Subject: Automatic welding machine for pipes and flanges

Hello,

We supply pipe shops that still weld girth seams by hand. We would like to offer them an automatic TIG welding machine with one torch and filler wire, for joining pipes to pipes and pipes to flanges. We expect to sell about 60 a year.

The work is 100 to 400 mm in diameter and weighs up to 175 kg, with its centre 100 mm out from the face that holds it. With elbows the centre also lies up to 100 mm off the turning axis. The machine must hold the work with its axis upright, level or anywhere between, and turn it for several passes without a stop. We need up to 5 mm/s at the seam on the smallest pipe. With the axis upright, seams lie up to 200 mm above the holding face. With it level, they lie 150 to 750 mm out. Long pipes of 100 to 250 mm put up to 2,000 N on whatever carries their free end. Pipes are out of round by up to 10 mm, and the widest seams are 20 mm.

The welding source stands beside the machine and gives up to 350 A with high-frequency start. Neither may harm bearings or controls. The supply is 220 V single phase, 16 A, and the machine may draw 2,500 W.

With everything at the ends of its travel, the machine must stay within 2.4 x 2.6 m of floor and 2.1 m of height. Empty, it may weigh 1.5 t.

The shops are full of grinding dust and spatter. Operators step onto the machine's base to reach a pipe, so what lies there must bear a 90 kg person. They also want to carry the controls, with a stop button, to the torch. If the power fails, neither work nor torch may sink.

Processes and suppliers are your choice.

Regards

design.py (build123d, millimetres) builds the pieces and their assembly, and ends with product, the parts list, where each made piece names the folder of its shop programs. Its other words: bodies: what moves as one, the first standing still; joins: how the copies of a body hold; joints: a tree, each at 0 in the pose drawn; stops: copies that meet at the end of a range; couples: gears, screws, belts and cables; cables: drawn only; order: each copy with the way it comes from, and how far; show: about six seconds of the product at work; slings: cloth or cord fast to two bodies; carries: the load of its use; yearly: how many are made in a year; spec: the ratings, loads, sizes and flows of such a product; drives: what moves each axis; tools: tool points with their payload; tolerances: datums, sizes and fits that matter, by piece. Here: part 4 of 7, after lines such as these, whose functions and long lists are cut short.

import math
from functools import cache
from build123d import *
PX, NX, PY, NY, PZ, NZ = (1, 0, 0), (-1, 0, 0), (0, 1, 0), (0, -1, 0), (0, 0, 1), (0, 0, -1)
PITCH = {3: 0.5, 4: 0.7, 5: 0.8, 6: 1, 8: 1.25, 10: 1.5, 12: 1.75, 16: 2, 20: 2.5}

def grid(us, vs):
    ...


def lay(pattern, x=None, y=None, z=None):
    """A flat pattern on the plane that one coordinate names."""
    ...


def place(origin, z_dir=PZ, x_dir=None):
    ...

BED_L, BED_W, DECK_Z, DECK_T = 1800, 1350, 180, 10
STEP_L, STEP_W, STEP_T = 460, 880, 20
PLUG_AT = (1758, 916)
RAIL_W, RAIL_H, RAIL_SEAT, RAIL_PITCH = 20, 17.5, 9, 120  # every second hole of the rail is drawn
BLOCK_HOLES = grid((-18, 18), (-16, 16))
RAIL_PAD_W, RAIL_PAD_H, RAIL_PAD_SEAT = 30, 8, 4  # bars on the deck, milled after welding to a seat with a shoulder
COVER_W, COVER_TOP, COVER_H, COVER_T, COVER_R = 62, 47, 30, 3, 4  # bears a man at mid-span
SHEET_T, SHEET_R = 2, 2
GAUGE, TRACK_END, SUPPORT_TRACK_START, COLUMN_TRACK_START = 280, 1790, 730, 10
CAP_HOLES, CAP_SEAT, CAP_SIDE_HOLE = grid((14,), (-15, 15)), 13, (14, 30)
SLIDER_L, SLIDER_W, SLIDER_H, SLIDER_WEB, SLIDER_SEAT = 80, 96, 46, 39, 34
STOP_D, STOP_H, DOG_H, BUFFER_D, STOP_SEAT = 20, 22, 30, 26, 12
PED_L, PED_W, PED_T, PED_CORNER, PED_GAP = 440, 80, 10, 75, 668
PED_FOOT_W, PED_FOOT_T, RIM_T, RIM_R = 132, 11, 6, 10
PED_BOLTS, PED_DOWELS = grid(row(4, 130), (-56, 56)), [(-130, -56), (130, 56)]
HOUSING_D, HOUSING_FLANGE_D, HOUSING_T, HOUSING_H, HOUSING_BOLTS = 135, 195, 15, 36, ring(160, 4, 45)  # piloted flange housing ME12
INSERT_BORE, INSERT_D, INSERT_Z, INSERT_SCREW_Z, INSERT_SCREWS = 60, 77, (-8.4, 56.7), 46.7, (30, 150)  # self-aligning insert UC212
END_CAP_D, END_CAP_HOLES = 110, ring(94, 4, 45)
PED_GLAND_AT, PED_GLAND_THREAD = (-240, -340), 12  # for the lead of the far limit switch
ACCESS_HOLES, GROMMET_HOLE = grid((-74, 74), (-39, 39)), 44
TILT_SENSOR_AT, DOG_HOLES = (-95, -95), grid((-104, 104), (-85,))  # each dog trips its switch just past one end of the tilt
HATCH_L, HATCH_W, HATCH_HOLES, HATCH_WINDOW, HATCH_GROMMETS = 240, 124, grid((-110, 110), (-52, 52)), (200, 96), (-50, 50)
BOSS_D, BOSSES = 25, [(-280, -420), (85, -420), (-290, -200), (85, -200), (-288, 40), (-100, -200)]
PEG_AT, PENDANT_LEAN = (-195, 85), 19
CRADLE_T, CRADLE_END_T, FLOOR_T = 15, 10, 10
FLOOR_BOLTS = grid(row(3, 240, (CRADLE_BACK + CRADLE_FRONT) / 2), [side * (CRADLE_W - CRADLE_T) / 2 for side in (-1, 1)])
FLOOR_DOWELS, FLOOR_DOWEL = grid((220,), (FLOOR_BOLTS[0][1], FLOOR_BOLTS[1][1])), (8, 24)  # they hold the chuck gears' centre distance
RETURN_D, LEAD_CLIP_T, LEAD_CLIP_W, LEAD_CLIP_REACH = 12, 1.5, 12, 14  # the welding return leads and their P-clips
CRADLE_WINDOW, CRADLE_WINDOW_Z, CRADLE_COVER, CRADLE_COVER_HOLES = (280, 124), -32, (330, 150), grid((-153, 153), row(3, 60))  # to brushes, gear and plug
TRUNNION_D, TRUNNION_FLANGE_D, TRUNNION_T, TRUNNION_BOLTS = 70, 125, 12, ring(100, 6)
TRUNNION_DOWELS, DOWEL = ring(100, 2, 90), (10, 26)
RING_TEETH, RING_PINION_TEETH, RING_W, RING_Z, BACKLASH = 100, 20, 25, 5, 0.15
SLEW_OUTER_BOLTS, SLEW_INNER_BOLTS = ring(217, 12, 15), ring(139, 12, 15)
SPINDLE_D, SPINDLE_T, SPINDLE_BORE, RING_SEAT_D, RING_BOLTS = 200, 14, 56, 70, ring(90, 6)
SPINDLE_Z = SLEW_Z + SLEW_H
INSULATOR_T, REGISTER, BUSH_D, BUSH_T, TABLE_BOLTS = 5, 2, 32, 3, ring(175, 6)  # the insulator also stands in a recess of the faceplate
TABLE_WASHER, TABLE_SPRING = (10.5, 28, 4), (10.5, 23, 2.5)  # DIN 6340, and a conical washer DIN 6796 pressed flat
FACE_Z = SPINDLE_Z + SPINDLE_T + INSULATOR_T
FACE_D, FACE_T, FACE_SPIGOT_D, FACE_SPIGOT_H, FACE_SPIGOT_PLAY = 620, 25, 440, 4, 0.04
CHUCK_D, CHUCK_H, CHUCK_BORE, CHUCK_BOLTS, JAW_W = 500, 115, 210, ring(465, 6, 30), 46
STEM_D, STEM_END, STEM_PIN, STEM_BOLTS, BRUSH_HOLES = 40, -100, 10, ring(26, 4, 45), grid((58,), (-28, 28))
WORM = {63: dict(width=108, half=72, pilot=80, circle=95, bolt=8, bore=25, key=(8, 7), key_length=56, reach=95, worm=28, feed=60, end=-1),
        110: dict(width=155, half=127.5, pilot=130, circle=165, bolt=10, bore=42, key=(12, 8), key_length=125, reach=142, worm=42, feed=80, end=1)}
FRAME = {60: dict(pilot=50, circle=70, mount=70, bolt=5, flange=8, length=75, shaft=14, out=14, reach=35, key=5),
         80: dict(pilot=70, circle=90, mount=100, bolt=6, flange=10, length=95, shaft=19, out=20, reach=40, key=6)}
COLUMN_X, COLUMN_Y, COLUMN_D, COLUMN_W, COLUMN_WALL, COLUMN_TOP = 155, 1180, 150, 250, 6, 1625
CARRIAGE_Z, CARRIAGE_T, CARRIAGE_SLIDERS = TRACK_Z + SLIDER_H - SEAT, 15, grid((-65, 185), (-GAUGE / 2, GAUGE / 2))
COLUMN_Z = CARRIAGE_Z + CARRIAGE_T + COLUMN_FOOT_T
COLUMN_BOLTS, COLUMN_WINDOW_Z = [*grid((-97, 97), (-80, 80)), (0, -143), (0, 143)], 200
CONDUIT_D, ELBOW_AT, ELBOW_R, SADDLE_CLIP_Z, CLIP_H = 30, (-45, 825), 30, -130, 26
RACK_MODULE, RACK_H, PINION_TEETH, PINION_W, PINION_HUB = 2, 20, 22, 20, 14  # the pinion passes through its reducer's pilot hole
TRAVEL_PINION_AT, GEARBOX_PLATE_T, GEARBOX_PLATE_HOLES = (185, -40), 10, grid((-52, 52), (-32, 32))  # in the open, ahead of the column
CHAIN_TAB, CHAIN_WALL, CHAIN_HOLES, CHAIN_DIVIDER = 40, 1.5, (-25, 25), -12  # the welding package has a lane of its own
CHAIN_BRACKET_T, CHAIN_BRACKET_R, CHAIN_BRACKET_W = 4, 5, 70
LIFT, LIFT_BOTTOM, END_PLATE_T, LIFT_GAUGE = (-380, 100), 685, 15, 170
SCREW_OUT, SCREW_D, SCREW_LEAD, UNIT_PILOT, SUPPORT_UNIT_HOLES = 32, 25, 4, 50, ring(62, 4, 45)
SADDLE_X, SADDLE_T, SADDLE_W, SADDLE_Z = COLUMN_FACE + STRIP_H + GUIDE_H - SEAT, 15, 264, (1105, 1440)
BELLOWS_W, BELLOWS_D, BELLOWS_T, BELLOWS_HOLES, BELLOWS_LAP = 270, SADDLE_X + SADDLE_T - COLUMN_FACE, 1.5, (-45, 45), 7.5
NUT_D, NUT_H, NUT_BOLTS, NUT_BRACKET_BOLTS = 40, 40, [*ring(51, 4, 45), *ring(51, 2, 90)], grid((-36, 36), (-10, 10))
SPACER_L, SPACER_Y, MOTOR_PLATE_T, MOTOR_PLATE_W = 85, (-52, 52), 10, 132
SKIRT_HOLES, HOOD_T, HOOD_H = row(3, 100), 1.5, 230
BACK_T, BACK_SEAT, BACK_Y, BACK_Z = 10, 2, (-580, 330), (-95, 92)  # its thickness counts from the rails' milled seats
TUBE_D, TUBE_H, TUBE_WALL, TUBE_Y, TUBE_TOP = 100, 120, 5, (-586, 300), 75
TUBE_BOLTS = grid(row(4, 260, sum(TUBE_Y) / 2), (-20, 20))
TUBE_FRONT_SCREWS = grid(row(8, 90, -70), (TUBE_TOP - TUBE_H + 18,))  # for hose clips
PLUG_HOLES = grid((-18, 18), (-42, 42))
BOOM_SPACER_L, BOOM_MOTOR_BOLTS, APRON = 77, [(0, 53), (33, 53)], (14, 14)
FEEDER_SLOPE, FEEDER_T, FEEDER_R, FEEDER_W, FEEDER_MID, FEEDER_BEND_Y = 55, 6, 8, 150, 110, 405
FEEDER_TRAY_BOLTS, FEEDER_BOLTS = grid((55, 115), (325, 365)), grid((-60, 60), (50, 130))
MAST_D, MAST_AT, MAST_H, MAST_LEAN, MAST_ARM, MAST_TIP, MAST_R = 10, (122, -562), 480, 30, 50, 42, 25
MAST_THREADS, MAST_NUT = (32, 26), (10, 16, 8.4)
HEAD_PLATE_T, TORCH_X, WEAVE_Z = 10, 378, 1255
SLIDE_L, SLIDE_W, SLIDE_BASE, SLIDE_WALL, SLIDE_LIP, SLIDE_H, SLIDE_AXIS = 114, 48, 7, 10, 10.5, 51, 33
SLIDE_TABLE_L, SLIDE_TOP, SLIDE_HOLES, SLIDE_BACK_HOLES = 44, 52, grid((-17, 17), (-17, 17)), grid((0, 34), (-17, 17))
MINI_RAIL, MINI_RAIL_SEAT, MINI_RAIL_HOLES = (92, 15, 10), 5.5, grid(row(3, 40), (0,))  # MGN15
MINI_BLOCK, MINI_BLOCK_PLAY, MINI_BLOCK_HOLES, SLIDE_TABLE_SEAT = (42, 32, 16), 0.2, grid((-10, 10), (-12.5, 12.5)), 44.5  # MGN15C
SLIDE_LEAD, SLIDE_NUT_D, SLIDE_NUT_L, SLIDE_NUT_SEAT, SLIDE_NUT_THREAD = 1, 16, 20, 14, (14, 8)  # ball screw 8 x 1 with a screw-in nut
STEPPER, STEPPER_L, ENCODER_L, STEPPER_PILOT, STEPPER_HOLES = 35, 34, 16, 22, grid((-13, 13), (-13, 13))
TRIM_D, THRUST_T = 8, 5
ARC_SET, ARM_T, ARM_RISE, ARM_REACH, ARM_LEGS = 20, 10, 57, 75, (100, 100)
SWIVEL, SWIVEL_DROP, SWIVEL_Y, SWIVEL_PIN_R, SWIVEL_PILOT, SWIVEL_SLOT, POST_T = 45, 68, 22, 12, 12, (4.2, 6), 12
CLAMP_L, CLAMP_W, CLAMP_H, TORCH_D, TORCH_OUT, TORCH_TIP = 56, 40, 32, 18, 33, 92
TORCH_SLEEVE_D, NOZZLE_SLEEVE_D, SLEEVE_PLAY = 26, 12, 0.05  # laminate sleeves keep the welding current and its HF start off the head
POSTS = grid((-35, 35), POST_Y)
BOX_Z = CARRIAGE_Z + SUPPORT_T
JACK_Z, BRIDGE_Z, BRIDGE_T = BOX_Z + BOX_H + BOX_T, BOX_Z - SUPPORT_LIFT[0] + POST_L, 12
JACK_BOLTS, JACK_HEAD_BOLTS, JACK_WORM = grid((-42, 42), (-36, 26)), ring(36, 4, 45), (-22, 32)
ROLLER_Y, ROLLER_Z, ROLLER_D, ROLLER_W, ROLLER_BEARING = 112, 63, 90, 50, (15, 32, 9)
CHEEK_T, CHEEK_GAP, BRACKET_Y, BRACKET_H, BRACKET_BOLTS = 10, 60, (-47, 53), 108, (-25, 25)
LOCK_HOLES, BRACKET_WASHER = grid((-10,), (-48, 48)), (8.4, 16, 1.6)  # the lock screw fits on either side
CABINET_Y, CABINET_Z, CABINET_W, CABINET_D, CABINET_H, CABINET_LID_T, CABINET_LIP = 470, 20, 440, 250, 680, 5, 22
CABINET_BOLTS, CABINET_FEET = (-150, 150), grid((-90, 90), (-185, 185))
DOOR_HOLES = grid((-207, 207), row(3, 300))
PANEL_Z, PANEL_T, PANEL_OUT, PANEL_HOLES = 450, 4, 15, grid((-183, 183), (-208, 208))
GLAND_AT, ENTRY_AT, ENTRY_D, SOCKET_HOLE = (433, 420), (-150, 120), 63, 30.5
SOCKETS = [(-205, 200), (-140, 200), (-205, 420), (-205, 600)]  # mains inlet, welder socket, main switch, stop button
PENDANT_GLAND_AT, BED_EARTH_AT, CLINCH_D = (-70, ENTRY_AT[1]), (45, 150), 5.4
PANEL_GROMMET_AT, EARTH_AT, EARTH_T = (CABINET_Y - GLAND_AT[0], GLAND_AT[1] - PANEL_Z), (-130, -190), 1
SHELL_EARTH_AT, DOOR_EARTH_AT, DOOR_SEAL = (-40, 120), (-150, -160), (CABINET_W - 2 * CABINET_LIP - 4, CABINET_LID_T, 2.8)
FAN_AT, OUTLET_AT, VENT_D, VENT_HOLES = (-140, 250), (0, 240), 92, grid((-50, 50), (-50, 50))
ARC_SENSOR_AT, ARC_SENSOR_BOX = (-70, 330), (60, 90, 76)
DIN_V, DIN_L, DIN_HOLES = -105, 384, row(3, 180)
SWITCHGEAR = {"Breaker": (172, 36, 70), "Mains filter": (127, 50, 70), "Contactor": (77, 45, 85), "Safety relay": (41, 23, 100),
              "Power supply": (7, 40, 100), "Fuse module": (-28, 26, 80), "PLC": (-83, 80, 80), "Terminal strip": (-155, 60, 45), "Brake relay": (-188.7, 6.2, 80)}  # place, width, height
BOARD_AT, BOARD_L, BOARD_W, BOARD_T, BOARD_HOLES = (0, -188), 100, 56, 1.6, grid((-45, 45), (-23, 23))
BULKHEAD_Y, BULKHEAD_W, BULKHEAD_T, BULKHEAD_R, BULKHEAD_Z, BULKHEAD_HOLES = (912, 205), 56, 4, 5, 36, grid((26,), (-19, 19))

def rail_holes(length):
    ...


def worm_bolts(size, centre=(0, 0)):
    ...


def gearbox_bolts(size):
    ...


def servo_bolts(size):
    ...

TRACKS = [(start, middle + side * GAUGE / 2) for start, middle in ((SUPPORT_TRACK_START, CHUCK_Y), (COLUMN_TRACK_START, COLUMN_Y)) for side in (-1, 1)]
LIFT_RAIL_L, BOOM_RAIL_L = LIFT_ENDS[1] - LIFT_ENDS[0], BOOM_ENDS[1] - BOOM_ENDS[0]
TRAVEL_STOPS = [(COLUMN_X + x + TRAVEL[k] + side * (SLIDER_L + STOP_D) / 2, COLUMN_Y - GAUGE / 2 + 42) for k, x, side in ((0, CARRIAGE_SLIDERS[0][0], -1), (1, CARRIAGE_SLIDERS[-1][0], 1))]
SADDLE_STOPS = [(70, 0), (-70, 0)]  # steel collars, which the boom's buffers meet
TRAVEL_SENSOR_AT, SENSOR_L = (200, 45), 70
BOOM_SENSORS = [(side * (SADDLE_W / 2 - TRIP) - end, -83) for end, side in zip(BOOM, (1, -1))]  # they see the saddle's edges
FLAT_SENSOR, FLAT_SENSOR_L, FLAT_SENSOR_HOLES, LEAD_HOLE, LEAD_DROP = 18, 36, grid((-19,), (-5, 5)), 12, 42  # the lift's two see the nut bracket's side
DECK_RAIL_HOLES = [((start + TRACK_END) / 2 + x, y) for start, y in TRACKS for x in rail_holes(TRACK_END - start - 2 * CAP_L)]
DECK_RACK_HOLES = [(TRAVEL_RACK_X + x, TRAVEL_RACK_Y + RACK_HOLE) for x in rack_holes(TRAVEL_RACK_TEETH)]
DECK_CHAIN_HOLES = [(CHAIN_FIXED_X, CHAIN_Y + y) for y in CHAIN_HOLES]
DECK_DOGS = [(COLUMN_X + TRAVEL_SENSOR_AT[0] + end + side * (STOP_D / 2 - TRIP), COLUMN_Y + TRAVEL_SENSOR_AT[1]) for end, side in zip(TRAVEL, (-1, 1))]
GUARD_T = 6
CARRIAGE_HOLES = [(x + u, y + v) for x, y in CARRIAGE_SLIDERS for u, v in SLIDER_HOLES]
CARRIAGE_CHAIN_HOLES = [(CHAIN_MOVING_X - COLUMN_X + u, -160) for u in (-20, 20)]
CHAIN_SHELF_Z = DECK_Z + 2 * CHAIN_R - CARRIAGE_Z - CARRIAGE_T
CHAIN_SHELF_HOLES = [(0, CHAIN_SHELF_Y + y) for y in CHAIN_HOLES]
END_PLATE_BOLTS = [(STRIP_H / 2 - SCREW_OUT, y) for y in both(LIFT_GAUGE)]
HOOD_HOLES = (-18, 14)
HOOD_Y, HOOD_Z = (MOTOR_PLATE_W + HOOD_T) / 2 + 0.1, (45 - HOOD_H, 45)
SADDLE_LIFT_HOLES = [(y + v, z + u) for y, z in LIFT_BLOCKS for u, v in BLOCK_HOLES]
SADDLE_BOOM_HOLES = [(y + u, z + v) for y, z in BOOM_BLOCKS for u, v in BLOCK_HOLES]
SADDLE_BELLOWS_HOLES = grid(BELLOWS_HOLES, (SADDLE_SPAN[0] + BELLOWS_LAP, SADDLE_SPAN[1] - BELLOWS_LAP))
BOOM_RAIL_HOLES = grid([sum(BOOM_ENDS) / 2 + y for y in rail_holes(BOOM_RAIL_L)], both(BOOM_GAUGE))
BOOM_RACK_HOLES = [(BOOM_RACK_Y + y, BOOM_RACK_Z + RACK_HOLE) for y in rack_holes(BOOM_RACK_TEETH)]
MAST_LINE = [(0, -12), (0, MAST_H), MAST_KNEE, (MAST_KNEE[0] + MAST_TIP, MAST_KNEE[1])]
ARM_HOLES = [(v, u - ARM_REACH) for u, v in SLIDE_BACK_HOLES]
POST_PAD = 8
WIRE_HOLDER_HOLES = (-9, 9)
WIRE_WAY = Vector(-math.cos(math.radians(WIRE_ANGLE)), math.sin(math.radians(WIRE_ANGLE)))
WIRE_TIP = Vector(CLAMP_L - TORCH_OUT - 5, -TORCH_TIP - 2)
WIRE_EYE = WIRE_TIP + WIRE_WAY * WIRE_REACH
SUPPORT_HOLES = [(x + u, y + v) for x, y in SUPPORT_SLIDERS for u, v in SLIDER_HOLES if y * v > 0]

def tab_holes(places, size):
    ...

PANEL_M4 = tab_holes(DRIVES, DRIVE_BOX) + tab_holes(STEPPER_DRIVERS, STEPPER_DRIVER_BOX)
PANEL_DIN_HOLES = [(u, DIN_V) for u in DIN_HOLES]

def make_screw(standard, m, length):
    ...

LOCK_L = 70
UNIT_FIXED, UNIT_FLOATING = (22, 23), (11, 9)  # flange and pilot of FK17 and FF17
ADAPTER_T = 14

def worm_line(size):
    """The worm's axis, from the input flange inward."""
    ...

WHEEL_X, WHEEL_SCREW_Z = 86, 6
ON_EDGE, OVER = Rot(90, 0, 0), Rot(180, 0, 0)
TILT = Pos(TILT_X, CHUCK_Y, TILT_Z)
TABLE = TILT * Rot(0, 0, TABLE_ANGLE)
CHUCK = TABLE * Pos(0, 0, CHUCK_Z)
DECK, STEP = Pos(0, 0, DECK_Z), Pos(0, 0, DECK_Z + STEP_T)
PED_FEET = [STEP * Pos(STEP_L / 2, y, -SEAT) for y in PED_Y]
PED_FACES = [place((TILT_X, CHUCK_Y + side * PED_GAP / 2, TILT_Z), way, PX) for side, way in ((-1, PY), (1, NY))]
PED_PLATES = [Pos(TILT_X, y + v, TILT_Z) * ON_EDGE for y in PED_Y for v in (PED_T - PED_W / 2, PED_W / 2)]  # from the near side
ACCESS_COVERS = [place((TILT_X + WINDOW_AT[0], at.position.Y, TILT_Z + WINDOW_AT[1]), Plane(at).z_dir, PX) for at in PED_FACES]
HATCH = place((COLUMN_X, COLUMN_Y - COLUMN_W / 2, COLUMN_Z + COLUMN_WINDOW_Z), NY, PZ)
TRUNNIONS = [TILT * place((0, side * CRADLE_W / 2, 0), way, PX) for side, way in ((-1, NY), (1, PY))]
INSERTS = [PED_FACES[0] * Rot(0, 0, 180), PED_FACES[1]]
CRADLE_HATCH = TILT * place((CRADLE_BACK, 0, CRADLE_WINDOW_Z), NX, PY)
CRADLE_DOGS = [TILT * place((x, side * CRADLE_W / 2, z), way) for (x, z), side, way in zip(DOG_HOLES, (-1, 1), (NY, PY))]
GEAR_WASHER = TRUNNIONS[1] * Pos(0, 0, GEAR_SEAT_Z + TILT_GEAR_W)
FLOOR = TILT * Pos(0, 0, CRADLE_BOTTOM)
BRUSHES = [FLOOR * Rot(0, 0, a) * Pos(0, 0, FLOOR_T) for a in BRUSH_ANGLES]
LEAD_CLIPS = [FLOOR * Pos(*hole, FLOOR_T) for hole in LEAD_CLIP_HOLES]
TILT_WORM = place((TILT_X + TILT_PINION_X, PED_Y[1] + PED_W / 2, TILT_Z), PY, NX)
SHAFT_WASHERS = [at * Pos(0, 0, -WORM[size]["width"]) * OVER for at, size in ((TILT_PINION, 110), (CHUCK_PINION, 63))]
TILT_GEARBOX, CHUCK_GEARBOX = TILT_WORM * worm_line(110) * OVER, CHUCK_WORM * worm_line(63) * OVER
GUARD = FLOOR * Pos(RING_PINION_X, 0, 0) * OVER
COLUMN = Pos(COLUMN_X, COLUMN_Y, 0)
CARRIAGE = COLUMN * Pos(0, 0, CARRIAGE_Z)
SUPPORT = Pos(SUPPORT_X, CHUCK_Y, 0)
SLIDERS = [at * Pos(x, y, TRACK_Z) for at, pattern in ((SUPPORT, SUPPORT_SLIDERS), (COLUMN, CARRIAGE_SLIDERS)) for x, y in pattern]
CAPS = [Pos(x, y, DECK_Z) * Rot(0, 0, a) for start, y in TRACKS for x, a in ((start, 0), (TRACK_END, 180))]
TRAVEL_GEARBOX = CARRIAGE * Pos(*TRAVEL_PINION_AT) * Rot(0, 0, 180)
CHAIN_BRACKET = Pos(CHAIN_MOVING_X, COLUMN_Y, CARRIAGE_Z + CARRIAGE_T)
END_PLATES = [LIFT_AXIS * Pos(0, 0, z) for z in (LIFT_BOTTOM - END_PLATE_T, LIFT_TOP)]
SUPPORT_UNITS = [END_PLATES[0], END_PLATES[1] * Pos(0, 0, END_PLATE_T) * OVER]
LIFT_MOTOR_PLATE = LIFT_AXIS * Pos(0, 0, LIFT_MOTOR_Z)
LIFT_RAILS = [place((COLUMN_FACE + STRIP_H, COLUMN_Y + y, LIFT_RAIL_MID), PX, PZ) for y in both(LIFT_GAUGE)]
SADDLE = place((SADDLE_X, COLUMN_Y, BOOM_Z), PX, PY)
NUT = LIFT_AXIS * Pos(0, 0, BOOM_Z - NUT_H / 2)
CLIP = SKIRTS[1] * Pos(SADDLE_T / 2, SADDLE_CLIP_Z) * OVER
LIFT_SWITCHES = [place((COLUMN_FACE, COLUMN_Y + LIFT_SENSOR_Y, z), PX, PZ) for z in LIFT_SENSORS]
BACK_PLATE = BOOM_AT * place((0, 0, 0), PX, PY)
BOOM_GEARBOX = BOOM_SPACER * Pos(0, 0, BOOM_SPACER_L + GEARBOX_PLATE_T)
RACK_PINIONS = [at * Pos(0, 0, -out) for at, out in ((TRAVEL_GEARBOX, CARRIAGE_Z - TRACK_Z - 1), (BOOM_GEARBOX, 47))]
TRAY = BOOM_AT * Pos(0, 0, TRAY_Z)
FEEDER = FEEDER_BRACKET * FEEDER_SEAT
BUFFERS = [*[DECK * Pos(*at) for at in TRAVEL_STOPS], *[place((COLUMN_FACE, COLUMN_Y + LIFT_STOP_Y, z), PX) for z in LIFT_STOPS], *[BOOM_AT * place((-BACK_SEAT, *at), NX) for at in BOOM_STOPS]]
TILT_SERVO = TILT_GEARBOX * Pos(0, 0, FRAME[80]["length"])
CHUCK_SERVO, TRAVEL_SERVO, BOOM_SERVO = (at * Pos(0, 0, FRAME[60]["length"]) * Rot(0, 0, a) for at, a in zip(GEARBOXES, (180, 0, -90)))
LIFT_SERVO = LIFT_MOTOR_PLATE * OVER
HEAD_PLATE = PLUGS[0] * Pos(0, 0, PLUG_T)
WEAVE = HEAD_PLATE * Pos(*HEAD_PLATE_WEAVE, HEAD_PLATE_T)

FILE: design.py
ARC = WEAVE * Pos(0, 0, SLIDE_TOP) * Rot(0, 0, -90)
ARM = Pos((ARC * Pos(-ARC_SET, 0, SLIDE_TOP)).position)
TRIM = ARM * place((0, -ARM_REACH, ARM_RISE), NZ, PY)
SLIDE_NAMES, SLIDES, SLIDE_TABLES = ("weave", "arc", "trim"), [WEAVE, ARC, TRIM], [WEAVE, ARC * Pos(-ARC_SET, 0, 0), TRIM]
SLIDE_SCREWS = [at * place((-SLIDE_L / 2, 0, SLIDE_AXIS), NX, PZ) for at in SLIDES]
SLIDE_NUTS = [at * place((SLIDE_NUT_SEAT - SLIDE_TABLE_L / 2, 0, SLIDE_AXIS), NX, PY) for at in SLIDE_TABLES]
TRIM_KNOB = SLIDE_SCREWS[2] * Pos(0, 0, THRUST_T + 0.05)
POST = ARM * Pos(0, -ARM_REACH, ARM_RISE - SLIDE_TOP)
CLAMP = POST * Pos(0, SWIVEL_Y, -SWIVEL_DROP)
TORCH = CLAMP * Pos(0, -TORCH_OUT, 0)
WIRE_HOLDER = CLAMP * place((0, -CLAMP_L, 0), PX, PY)
NOZZLE = WIRE_HOLDER * place(WIRE_TIP, WIRE_WAY)

JACK, BRIDGE = SUPPORT * Pos(0, 0, JACK_Z), SUPPORT * Pos(0, 0, BRIDGE_Z)
JACK_SHAFT = JACK * place((0, *JACK_WORM), PX, PY) * Rot(0, 0, 215)
HANDWHEEL = JACK_SHAFT * Pos(0, 0, WHEEL_X)
BRACKETS = [BRIDGE * Rot(0, 0, a) * Pos(0, ROLLER_Y, BRIDGE_T) for a in (180, 0)]
ROLLERS = [at * place((0, 0, ROLLER_Z), PX, PZ) for at in BRACKETS]
ROLLER_BEARINGS = [at * Pos(0, 0, z) for at in ROLLERS for z in (-ROLLER_W / 2, ROLLER_W / 2 - ROLLER_BEARING[2])]
LOCK = SUPPORT * Pos(*LOCK_HOLES[0], DECK_Z + LOCK_L)

PEG = PED_PLATES[0] * Pos(*PEG_AT, PED_T)
PENDANT = PEG * Rot(0, 0, -PENDANT_LEAN)
CABINET = Pos(0, CABINET_Y, CABINET_Z)
CABINET_MIDDLE = CABINET * Pos(-CABINET_D / 2, 0, 0)
DOOR = CABINET * place((-CABINET_D, 0, CABINET_H / 2), NX, NY)
PANEL = place((-PANEL_OUT, CABINET_Y, PANEL_Z), NX, NY)
PANEL_FACE = PANEL * Pos(0, 0, PANEL_T)
EARTHS = [PANEL_FACE * Pos(*EARTH_AT) * Rot(0, 0, -90), STEP * Pos(*BED_EARTH_AT) * Rot(0, 0, 90),
          CABINET_MIDDLE * Pos(*SHELL_EARTH_AT, CABINET_LID_T) * Rot(0, 0, 180), DOOR * Pos(*DOOR_EARTH_AT) * OVER]
BOARD = PANEL * Pos(*BOARD_AT, 10)
GLANDS = [place((0, *GLAND_AT), PX), place((PENDANT_GLAND_AT[0], CABINET_Y - CABINET_W / 2, PENDANT_GLAND_AT[1]), NY)]
ENTRIES = [place((ENTRY_AT[0], CABINET_Y + side * (CABINET_W / 2 - SHEET_T), ENTRY_AT[1]), way, PX) for side, way in ((-1, NY), (1, PY))]
PANEL_SOCKETS = [place((x, CABINET_Y - CABINET_W / 2, z), NY, PX) for x, z in SOCKETS]
ARC_SENSOR = place((ARC_SENSOR_AT[0], CABINET_Y - CABINET_W / 2, ARC_SENSOR_AT[1]), NY, PX)
FAN, OUTLET = place((FAN_AT[0], CABINET_Y + CABINET_W / 2, FAN_AT[1]), PY, PX), DOOR * Pos(*OUTLET_AT, SHEET_T)
BULKHEADS = [at * Pos(0, y, 0) for at, y in zip((DECK, STEP), BULKHEAD_Y)]
WELD_SOCKETS = [at * place((0, 0, BULKHEAD_Z), NX, PY) for at in BULKHEADS]


def din_place(name):
    return PANEL_FACE * Pos(SWITCHGEAR[name][0], DIN_V, 0)


def heads(places, pattern, z=0):
    """Screws whose heads bear at height z of each place."""
    return [at * Pos(u, v, z) for at in (places if isinstance(places, list) else [places]) for u, v in pattern]


def under(places, pattern, z=0):
    return [at * OVER for at in heads(places, pattern, z)]


def along(at, points, way):
    return [at * place(p, way) for p in points]


CAP, BUTTON, SUNK, GRUB, ONE = "ISO4762", "ISO7380", "ISO10642", "ISO4026", [(0, 0)]
# Screws in turning parts, on the reducers and on the weaving head go in with medium thread locker.
SCREWS = {  # job: body, standard, thread, length, places
    "bed rails": ("frame", CAP, 5, 20, heads(DECK, DECK_RAIL_HOLES, RAIL_PAD_SEAT + RAIL_SEAT)),
    "caps": ("frame", CAP, 5, 20, heads(CAPS, CAP_HOLES, CAP_SEAT)),
    "rail covers": ("frame", BUTTON, 4, 12, [place((x, y + COVER_W / 2, DECK_Z + CAP_SIDE_HOLE[1]), PY) for start, y in TRACKS for x in (start + CAP_SIDE_HOLE[0], TRACK_END - CAP_SIDE_HOLE[0])]),
    "travel rack": ("frame", CAP, 5, 30, heads(DECK, DECK_RACK_HOLES, RAIL_PAD_SEAT + RACK_H)),
    "deck stops": ("frame", CAP, 6, 20, heads(DECK, [*TRAVEL_STOPS, *DECK_DOGS, PLUG_AT], STOP_SEAT)),
    "chain, fixed end": ("frame", CAP, 6, 12, heads(DECK, DECK_CHAIN_HOLES, CHAIN_WALL)),
    "socket brackets": ("frame", CAP, 6, 12, heads(BULKHEADS, BULKHEAD_HOLES, BULKHEAD_T)),
    "near foot": ("frame", CAP, 8, 25, heads(PED_FEET[0], PED_BOLTS, PED_FOOT_T)),
    "far foot": ("frame", CAP, 8, 25, heads(PED_FEET[1], PED_BOLTS, PED_FOOT_T)),
    "near housing": ("frame", CAP, 12, 25, heads(PED_FACES[0], HOUSING_BOLTS, HOUSING_T)),
    "far housing": ("frame", CAP, 12, 25, heads(PED_FACES[1], HOUSING_BOLTS, HOUSING_T)),
    "near cover": ("frame", BUTTON, 5, 10, heads(ACCESS_COVERS[0], ACCESS_HOLES, SHEET_T)),
    "far cover": ("frame", BUTTON, 5, 10, heads(ACCESS_COVERS[1], ACCESS_HOLES, SHEET_T)),
    "end cap": ("frame", SUNK, 5, 12, heads(PED_PLATES[0], END_CAP_HOLES, PED_T + 4)),
    "drive plate": ("frame", CAP, 10, 25, under(PED_PLATES[3], BOSSES)),
    "tilt worm": ("frame", CAP, 10, 25, under(TILT_WORM, worm_bolts(110), -PED_T)),
    "tilt gearbox": ("frame", CAP, 6, 20, heads(TILT_GEARBOX, gearbox_bolts(80), FRAME[80]["flange"])),
    "tilt servo": ("frame", CAP, 6, 20, heads(TILT_SERVO, servo_bolts(80), FRAME[80]["flange"])),
    "tilt pinion": ("tilt pinion", CAP, 10, 25, heads(SHAFT_WASHERS[0], ONE, 5)),
    "tilt gear": ("cradle", CAP, 10, 25, heads(GEAR_WASHER, ONE, 5)),

    "trunnions": ("cradle", CAP, 12, 25, heads(TRUNNIONS, TRUNNION_BOLTS, TRUNNION_T)),
    "inserts": ("cradle", GRUB, 10, 10, [at * Rot(0, 0, a) * place(((INSERT_BORE - 0.02) / 2 + 10, 0, INSERT_SCREW_Z), PX) for at in INSERTS for a in INSERT_SCREWS]),
    "cradle cover": ("cradle", BUTTON, 5, 10, heads(CRADLE_HATCH, CRADLE_COVER_HOLES, SHEET_T)),
    "cradle dogs": ("cradle", CAP, 6, 20, heads(CRADLE_DOGS, ONE, STOP_SEAT)),
    "slewing ring": ("cradle", CAP, 8, 30, heads(TILT, SLEW_OUTER_BOLTS, SPINDLE_Z - 9)),
    "floor": ("cradle", CAP, 8, 25, under(FLOOR, FLOOR_BOLTS)),
    "chuck worm": ("cradle", CAP, 8, 30, heads(GUARD, worm_bolts(63), GUARD_T)),
    "chuck gearbox": ("cradle", CAP, 5, 20, heads(CHUCK_GEARBOX, gearbox_bolts(60), FRAME[60]["flange"])),
    "chuck servo": ("cradle", CAP, 5, 16, heads(CHUCK_SERVO, servo_bolts(60), FRAME[60]["flange"])),
    "brushes": ("cradle", CAP, 6, 16, under(BRUSHES, BRUSH_HOLES, -FLOOR_T)),
    "lead clips": ("cradle", BUTTON, 5, 10, heads(LEAD_CLIPS, ONE, LEAD_CLIP_T)),
    "chuck pinion": ("chuck pinion", CAP, 10, 25, heads(SHAFT_WASHERS[1], ONE, 5)),
    "spindle": ("table", CAP, 8, 20, heads(TABLE, SLEW_INNER_BOLTS, SPINDLE_Z + SPINDLE_T - 8)),
    "ring gear": ("table", CAP, 10, 40, under(TABLE, RING_BOLTS, RING_Z)),
    "stem": ("table", CAP, 6, 35, heads(TABLE, STEM_BOLTS, FACE_Z + FACE_T)),
    "faceplate": ("table", CAP, 10, 50, heads(TABLE, TABLE_BOLTS, FACE_Z + FACE_T + BUSH_T + TABLE_WASHER[2] + TABLE_SPRING[2])),  # to 15 kN, which the laminate bears
    "chuck": ("table", CAP, 16, 120, heads(CHUCK, CHUCK_BOLTS, CHUCK_H - 16)),
    "carriage blocks": ("carriage", CAP, 5, 10, heads(SLIDERS[4:], BLOCK_HOLES, SLIDER_SEAT)),
    "carriage": ("carriage", SUNK, 6, 25, heads(CARRIAGE, CARRIAGE_HOLES, CARRIAGE_T)),
    "gearbox plate": ("carriage", CAP, 6, 25, heads(TRAVEL_GEARBOX, GEARBOX_PLATE_HOLES, CARRIAGE_T)),
    "travel gearbox": ("carriage", CAP, 5, 16, heads(TRAVEL_GEARBOX, gearbox_bolts(60), FRAME[60]["flange"])),
    "travel servo": ("carriage", CAP, 5, 16, heads(TRAVEL_SERVO, servo_bolts(60), FRAME[60]["flange"])),
    "column": ("carriage", CAP, 12, 30, heads(COLUMN, COLUMN_BOLTS, COLUMN_Z)),
    "column cover": ("carriage", BUTTON, 5, 10, heads(HATCH, HATCH_HOLES, SHEET_T)),
    "chain bracket": ("carriage", CAP, 6, 16, heads(CARRIAGE, CARRIAGE_CHAIN_HOLES, CARRIAGE_T + CHAIN_BRACKET_T)),
    "chain, moving end": ("carriage", CAP, 6, 16, heads(CHAIN_BRACKET, CHAIN_SHELF_HOLES, CHAIN_SHELF_Z + CHAIN_WALL)),
    "lift rails": ("carriage", CAP, 5, 16, heads(LIFT_RAILS, grid(rail_holes(LIFT_RAIL_L), (0,)), RAIL_SEAT)),
    "lift stops": ("carriage", CAP, 6, 20, heads(BUFFERS[2:4], ONE, STOP_SEAT)),
    "lift switches": ("carriage", CAP, 3, 25, heads(LIFT_SWITCHES, FLAT_SENSOR_HOLES, FLAT_SENSOR)),
    "lower end plate": ("carriage", CAP, 10, 30, under(END_PLATES[0], END_PLATE_BOLTS)),
    "upper end plate": ("carriage", CAP, 10, 30, heads(END_PLATES[1], END_PLATE_BOLTS, END_PLATE_T)),
    "fixed unit": ("carriage", CAP, 6, 35, under(SUPPORT_UNITS[0], SUPPORT_UNIT_HOLES, -UNIT_FIXED[0])),
    "floating unit": ("carriage", CAP, 6, 25, under(SUPPORT_UNITS[1], SUPPORT_UNIT_HOLES, -UNIT_FLOATING[0])),
    "lift motor plate": ("carriage", CAP, 8, 110, under(LIFT_MOTOR_PLATE, grid((0,), SPACER_Y))),
    "lift servo": ("carriage", CAP, 5, 16, heads(LIFT_SERVO, servo_bolts(60), FRAME[60]["flange"])),
    "hood": ("carriage", BUTTON, 4, 10, [at for side, way in ((-1, NY), (1, PY)) for at in along(LIFT_MOTOR_PLATE, [(x, side * (HOOD_Y + HOOD_T / 2), MOTOR_PLATE_T / 2) for x in HOOD_HOLES], way)]),
    "bellows, end plates": ("carriage", BUTTON, 4, 8, [at for plate in END_PLATES for at in along(plate, [(BELLOWS_D + BELLOWS_T - SCREW_OUT, y, END_PLATE_T / 2) for y in BELLOWS_HOLES], PX)]),
    "travel pinion": ("travel pinion", GRUB, 5, 6, along(RACK_PINIONS[0], [(15, 0, PINION_W + PINION_HUB / 2)], PX)),
    "lift blocks": ("saddle", SUNK, 5, 20, heads(SADDLE, SADDLE_LIFT_HOLES, SADDLE_T)),
    "boom blocks": ("saddle", CAP, 5, 20, under(SADDLE, SADDLE_BOOM_HOLES)),
    "saddle stops": ("saddle", CAP, 6, 20, heads(SADDLE, SADDLE_STOPS, SADDLE_T + STOP_SEAT)),
    "nut bracket": ("saddle", CAP, 8, 30, heads(SADDLE, NUT_BRACKET_BOLTS, SADDLE_T)),
    "ball nut": ("saddle", CAP, 6, 20, under(NUT, NUT_BOLTS, -10)),
    "skirts": ("saddle", BUTTON, 5, 12, [at for side, way in ((-1, NX), (1, PX)) for at in along(SADDLE, [(side * BELLOWS_W / 2, v, SADDLE_T / 2) for v in SKIRT_HOLES], way)]),
    "bellows, saddle": ("saddle", BUTTON, 4, 8, heads(SADDLE, SADDLE_BELLOWS_HOLES, SADDLE_T + BELLOWS_T)),
    "saddle clip": ("saddle", BUTTON, 5, 16, heads(CLIP, ONE, 5)),
    "boom motor plate": ("saddle", CAP, 6, 100, heads(BOOM_GEARBOX, BOOM_MOTOR_BOLTS)),
    "boom gearbox": ("saddle", CAP, 5, 16, heads(BOOM_GEARBOX, gearbox_bolts(60), FRAME[60]["flange"])),
    "boom servo": ("saddle", CAP, 5, 16, heads(BOOM_SERVO, servo_bolts(60), FRAME[60]["flange"])),
    "boom pinion": ("boom pinion", GRUB, 5, 6, along(RACK_PINIONS[1], [(15, 0, PINION_W + PINION_HUB / 2)], PX)),
    "boom rails": ("boom", CAP, 5, 16, under(BACK_PLATE, BOOM_RAIL_HOLES, -RAIL_SEAT)),
    "boom tube": ("boom", CAP, 5, 20, under(BACK_PLATE, TUBE_BOLTS, -BACK_SEAT)),
    "boom front": ("boom", BUTTON, 4, 8, heads(BACK_PLATE, TUBE_FRONT_SCREWS, BACK_T + TUBE_D)),
    "boom rack": ("boom", CAP, 5, 20, under(BACK_PLATE, BOOM_RACK_HOLES, -BACK_SEAT)),
    "boom stops": ("boom", CAP, 6, 20, heads(BUFFERS[4:], ONE, STOP_SEAT)),
    "feeder bracket": ("boom", CAP, 6, 14, under(TRAY, FEEDER_TRAY_BOLTS, -FEEDER_T)),
    "feeder": ("boom", CAP, 6, 14, under(FEEDER, FEEDER_BOLTS, -FEEDER_T)),
    "head plate": ("boom", SUNK, 6, 20, heads(HEAD_PLATE, PLUG_HOLES, HEAD_PLATE_T)),
    "weave slide": ("boom", SUNK, 4, 16, heads(WEAVE, SLIDE_HOLES, SLIDE_BASE)),
    "weave stepper": ("boom", CAP, 3, 40, heads(SLIDE_SCREWS[0], STEPPER_HOLES, STEPPER_L)),
    "arc slide": ("weave table", SUNK, 4, 16, heads(ARC, SLIDE_HOLES, SLIDE_BASE)),
    "arc stepper": ("weave table", CAP, 3, 40, heads(SLIDE_SCREWS[1], STEPPER_HOLES, STEPPER_L)),
    "torch arm": ("arc table", SUNK, 4, 16, heads(ARM * ON_EDGE, SLIDE_HOLES, ARM_T)),
    "trim slide": ("arc table", CAP, 4, 16, heads(ARM, ARM_HOLES, ARM_RISE + ARM_T)),
    **{f"{name} rail": (body, CAP, 3, 10, heads(at, MINI_RAIL_HOLES, SLIDE_BASE + MINI_RAIL_SEAT)) for name, body, at in zip(SLIDE_NAMES, ("boom", "weave table", "arc table"), SLIDES)},
    **{f"{name} table": (f"{name} table", CAP, 3, 25, heads(at, MINI_BLOCK_HOLES, SLIDE_TABLE_SEAT)) for name, at in zip(SLIDE_NAMES, SLIDE_TABLES)},
    "thrust plate": ("arc table", CAP, 3, 12, heads(SLIDE_SCREWS[2], STEPPER_HOLES, THRUST_T)),
    "trim knob": ("trim screw", GRUB, 4, 8, along(TRIM_KNOB, [(11.24, 0, 7)], PX)),
    "swivel post": ("trim table", CAP, 4, 16, under(POST, SLIDE_HOLES, -POST_PAD)),
    "torch": ("torch", GRUB, 5, 8, along(TORCH, [(-8 - (TORCH_SLEEVE_D - SLEEVE_PLAY) / 2, 0, 0)], NX)),
    "wire holder": ("torch", CAP, 4, 16, along(WIRE_HOLDER, [(-10, v, 0) for v in WIRE_HOLDER_HOLES], NX)),
    "wire nozzle": ("torch", GRUB, 4, 5, along(WIRE_HOLDER, [WIRE_EYE + (0, 0, -5 - (NOZZLE_SLEEVE_D - SLEEVE_PLAY) / 2)], NZ)),
    "support blocks": ("support", CAP, 5, 10, heads(SLIDERS[:4], BLOCK_HOLES, SLIDER_SEAT)),
    "support base": ("support", CAP, 6, 25, heads(SUPPORT, SUPPORT_HOLES, BOX_Z)),
    "jack": ("support", CAP, 8, 25, heads(JACK, JACK_BOLTS, 10)),
    "handwheel": ("handwheel", GRUB, 5, 6, along(HANDWHEEL, [(13.5, 0, WHEEL_SCREW_Z)], PX)),
    "posts": ("support head", SUNK, 8, 25, heads(BRIDGE, POSTS, BRIDGE_T)),
    "jack head": ("support head", SUNK, 6, 20, heads(BRIDGE, JACK_HEAD_BOLTS, BRIDGE_T)),
    "roller brackets": ("support head", CAP, 8, 25, under(BRACKETS, grid((0,), BRACKET_BOLTS), -BRIDGE_T - BRACKET_WASHER[2])),
    "cabinet": ("frame", CAP, 8, 16, along(DECK, [(-SHEET_T, CABINET_Y + y, STEP_T / 2) for y in CABINET_BOLTS], NX)),
    "panel": ("frame", CAP, 6, 12, heads(PANEL_FACE, PANEL_HOLES)),
    "drivers": ("frame", BUTTON, 4, 8, heads(PANEL_FACE, PANEL_M4, 3)),
    "din rail": ("frame", BUTTON, 4, 8, heads(PANEL_FACE, PANEL_DIN_HOLES, 1)),
    "board": ("frame", CAP, 3, 8, heads(BOARD, BOARD_HOLES, BOARD_T)),
    "panel earth": ("frame", CAP, 4, 8, heads(EARTHS[0], ONE, 2 * EARTH_T)),
    "bed earth": ("frame", CAP, 4, 8, heads(EARTHS[1], ONE, 2 * EARTH_T)),
    "shell earth": ("frame", CAP, 4, 8, heads(EARTHS[2], ONE, 2 * EARTH_T)),
    "door earth": ("frame", BUTTON, 4, 10, heads(DOOR, [DOOR_EARTH_AT], SHEET_T)),
    "fan": ("frame", BUTTON, 4, 10, under(FAN, VENT_HOLES, -SHEET_T)),
    "outlet": ("frame", BUTTON, 4, 10, under(OUTLET, VENT_HOLES, -SHEET_T)),
    "arc sensor": ("frame", BUTTON, 4, 8, heads(ARC_SENSOR, tab_holes(ONE, ARC_SENSOR_BOX), 3)),
    "door": ("frame", BUTTON, 4, 8, heads(DOOR, DOOR_HOLES, SHEET_T)),
}
SCREW_NAMES = {CAP: "Cap screw", BUTTON: "Button screw", SUNK: "Countersunk screw", GRUB: "Set screw"}


def screws(*size):
    """Every screw of one standard, thread and length, in its place."""
    return [at * make_screw(*size) for _, *kind, places in SCREWS.values() if tuple(kind) == size for at in places]


# What the pieces are made of

BLUE, WHITE, BEIGE, DARK, GREY = "#0f5fd0 paint", "#ecece8 paint", "#d6d4c4 paint", "#2c2e36 paint", "#9a9ca2 paint"
CABINET_GREY, BLACKENED, BLACK, STEEL = "#c9ccbd paint", "blackened steel", "black plastic", "steel"
S235, DC01, C45, ALLOY, ALUMINIUM = "mild steel S235", "steel DC01", "steel C45", "alloy steel 42CrMo4", "aluminium 6061-T6"

MADE = [  # material, finish, pieces
    (S235, BLUE, "Side beam, End beam, Cross beam, Deck, Step plate, Foot plate, Side pad, End pad, Pedestal foot, Pedestal outer plate, "
                 "Pedestal inner plate, Pedestal gear plate, Tilt drive plate, Pedestal rim, Pedestal boss, Socket bracket, Limit dog, Support rail pad, Travel rail pad, Rack pad"),
    ("structural steel S355", WHITE, "Support rail cover, Travel rail cover"),
    (S235, WHITE, "Cradle top, Cradle side, Cradle end, Cradle back, Stop peg, Plinth, Cradle floor, Carriage plate, Chain bracket, Boom tube, Boom plug, Boom tray, "
                  "Support base, Support leg, Support back, Support top"),
    (S235, BEIGE, "Column foot, Column, Column cap, Guide strip"),
    (S235, DARK, "End cap, Faceplate, Lift end plate, Saddle, Saddle skirt, Boom back plate, Boom motor plate, Support bridge, Roller cheek, "
                 "Roller sole, Roller back"),
    (S235, GREY, "Feeder bracket"),
    (S235, CABINET_GREY, "Cabinet top, Cabinet bottom"),
    (S235, "zinc steel", "Stop collar, Pendant peg, Gear washer, Shaft washer, Gearbox plate, Motor spacer, Lift motor plate, "
                         "Roller spacer, Mounting panel"),
    (DC01, WHITE, "Motor hood, Cradle cover"),
    (DC01, BEIGE, "Column cover"),
    (DC01, BLUE, "Access cover"),
    (DC01, CABINET_GREY, "Cabinet shell, Cabinet door"),
    (C45, BLACKENED, "Cable trunnion, Drive trunnion, Nut bracket"),
    (C45, "dark steel", "Travel rack, Boom rack"),
    (C45, STEEL, "Spindle, Ring gear, Roller, Roller axle"),
    ("hardened shaft steel", STEEL, "Support post"),
    (ALLOY, STEEL, "Tilt gear, Tilt pinion, Chuck pinion, Rack pinion"),
    (ALLOY, "zinc steel", "Hose mast"),
    (ALUMINIUM, "black anodised aluminium", "Slider, Boom motor spacer, Slide frame, Torch arm, Trim knob"),
    (ALUMINIUM, "aluminium", "Shaft guard, Head plate, Slide table, Swivel post, Torch clamp, Wire holder"),
    ("brass C260", "brass", "Thrust plate"),
    ("phosphor bronze", "bronze", "Post bush"),
    ("copper", "copper", "Collector stem"),
    ("acetal (POM)", BLACK, "Cover cap"),
    ("acetal (POM)", "white plastic", "Deck buffer"),
    ("phenolic laminate", "brown plastic", "Insulator, Insulating bush, Torch sleeve, Nozzle sleeve, Roller hub"),
    ("FR4", "green plastic", "Interface board"),
]


def threads(points, way, d, depth, male=False, pitch=None):
    """Threads that begin at the points and run along way."""
    return [{"male": male, "d": d, "pitch": pitch or PITCH[d], "from": list(Vector(p)), "to": list(Vector(p) + Vector(way) * depth)} for p in points]


def unit(name, *parts):
    """A bought unit; each part is a piece's name, material, finish, grams and, if it has any, threads."""
    return {piece: {"bought": name, "material": material, "finish": finish, "grams": grams, **({"threads": rest[0]} if rest else {})} for piece, material, finish, grams, *rest in parts}


def guide_rail(piece, length):
    return unit(f"size 20 profile guide rail, {length:g} long", (piece, STEEL, STEEL, round(2.2 * length)))


def servo(case, rotor, kind, grams):
    name = f"AC servo motor 220 V {kind.split()[0]} W 3000 rpm with absolute encoder" + (" and 24 V brake" if "brake" in kind else "")
    return unit(name, (case, "aluminium", DARK, round(0.8 * grams)), (rotor, STEEL, STEEL, round(0.2 * grams)))


def planetary(stem, size, ratio):
    k = 1 if size == 60 else 2.2
    return unit(f"planetary reducer size {size}, {ratio}:1, with clamp hub", (f"{stem} planetary", STEEL, "#b9ae98 paint", round(700 * k)),
                (f"{stem} adapter", "aluminium", "#8e2530 paint", round(100 * k), threads(lay(servo_bolts(size), z=0), NZ, FRAME[size]["bolt"], ADAPTER_T - 2)),
                (f"{stem} carrier", STEEL, STEEL, round(250 * k)), (f"{stem} sun", STEEL, STEEL, round(150 * k)))


def worm_reducer(stem, size, ratio, case, grams):
    w = WORM[size]
    tapped = threads(lay(worm_bolts(size), z=0), PZ, w["bolt"], 18) + threads([(worm_line(size) * Pos(*at)).position for at in gearbox_bolts(w["feed"])], Plane(worm_line(size)).z_dir, FRAME[w["feed"]]["bolt"], 14)
    return unit(f"worm reducer size {size}, {ratio}:1", (f"{stem} worm case", case, GREY, grams[0], tapped),
                (f"{stem} worm wheel", "bronze", "bronze", grams[1]), (f"{stem} worm", STEEL, STEEL, grams[2]))


ZERO = [(0, 0, 0)]
TILT_PLANETARY, TILT_WORM_RATIO, CHUCK_PLANETARY, CHUCK_WORM_RATIO, RACK_PLANETARY = 16, 80, 10, 50, 20
PIECES = {name: {"folder": name.lower().replace(" ", "_"), "material": material, "finish": finish} for material, finish, names in MADE for name in names.split(", ")}
for name, planned in {
    "Pendant peg": threads([(0, 0, -2)], NZ, 8, PED_T - 2, True), "Pedestal outer plate": threads([(*PEG_AT, 0)], PZ, 8, PED_T),
    "Tilt drive plate": threads([(*PED_GLAND_AT, 0)], PZ, PED_GLAND_THREAD, PED_T, pitch=1.5),
    "Slide table": threads([(SLIDE_NUT_SEAT - SLIDE_TABLE_L / 2, 0, SLIDE_AXIS)], PX, SLIDE_NUT_THREAD[0], SLIDE_TABLE_L - SLIDE_NUT_SEAT, pitch=1),
    **{f"Pedestal {kind} plate": threads([(*TILT_SENSOR_AT, 0)], PZ, 12, PED_T, pitch=1) for kind in ("inner", "gear")},
    "Carriage plate": threads([(*TRAVEL_SENSOR_AT, 0)], PZ, 12, CARRIAGE_T, pitch=1),
    "Boom back plate": threads(lay(BOOM_SENSORS, z=-BACK_SEAT), PZ, 12, BACK_T + BACK_SEAT, pitch=1),
    "Column": threads([(ELBOW_AT[0], COLUMN_W / 2, ELBOW_AT[1])], NY, 25, COLUMN_WALL, pitch=1.5),
    "Hose mast": threads([(0, *MAST_LINE[0])], PZ, MAST_D, MAST_THREADS[0], True) + threads([(0, *MAST_LINE[-1])], NY, MAST_D, MAST_THREADS[1], True),
}.items():
    PIECES[name]["threads"] = planned
PIECES |= {f"{SCREW_NAMES[standard]} M{m}x{length}": {"bought": f"{standard} M{m}x{length}"} for _, standard, m, length, _ in SCREWS.values()}
PIECES |= {name: {"bought": size} for name, size in {
    "Bracket washer": "ISO7089 M8", "Chain nut": "ISO7040 M6", "Earth nut": "ISO4032 M4", "Door nut": "CLINCH M4", "Sensor nut": "CLINCH M4",
    "Trunnion dowel": f"ISO2338 {DOWEL[0]}x{DOWEL[1]}", "Mast nut": f"ISO4032 M{MAST_D}", "Dome nut": f"DIN1587 M{MAST_D}",
    "Foot dowel": f"ISO2338 {DOWEL[0]}x{DOWEL[1]}", "Floor dowel": f"ISO2338 {FLOOR_DOWEL[0]}x{FLOOR_DOWEL[1]}", "Swivel pin": "ISO2338 4x12",
    "Axle clip": "DIN6799 12", "Roller bearing outer ring": "BEARING 6002", "Roller bearing inner ring": "BEARING 6002",
    "Panel standoff": f"STANDOFF M6x{PANEL_OUT}", "Board standoff": "STANDOFF M3x10"}.items()}
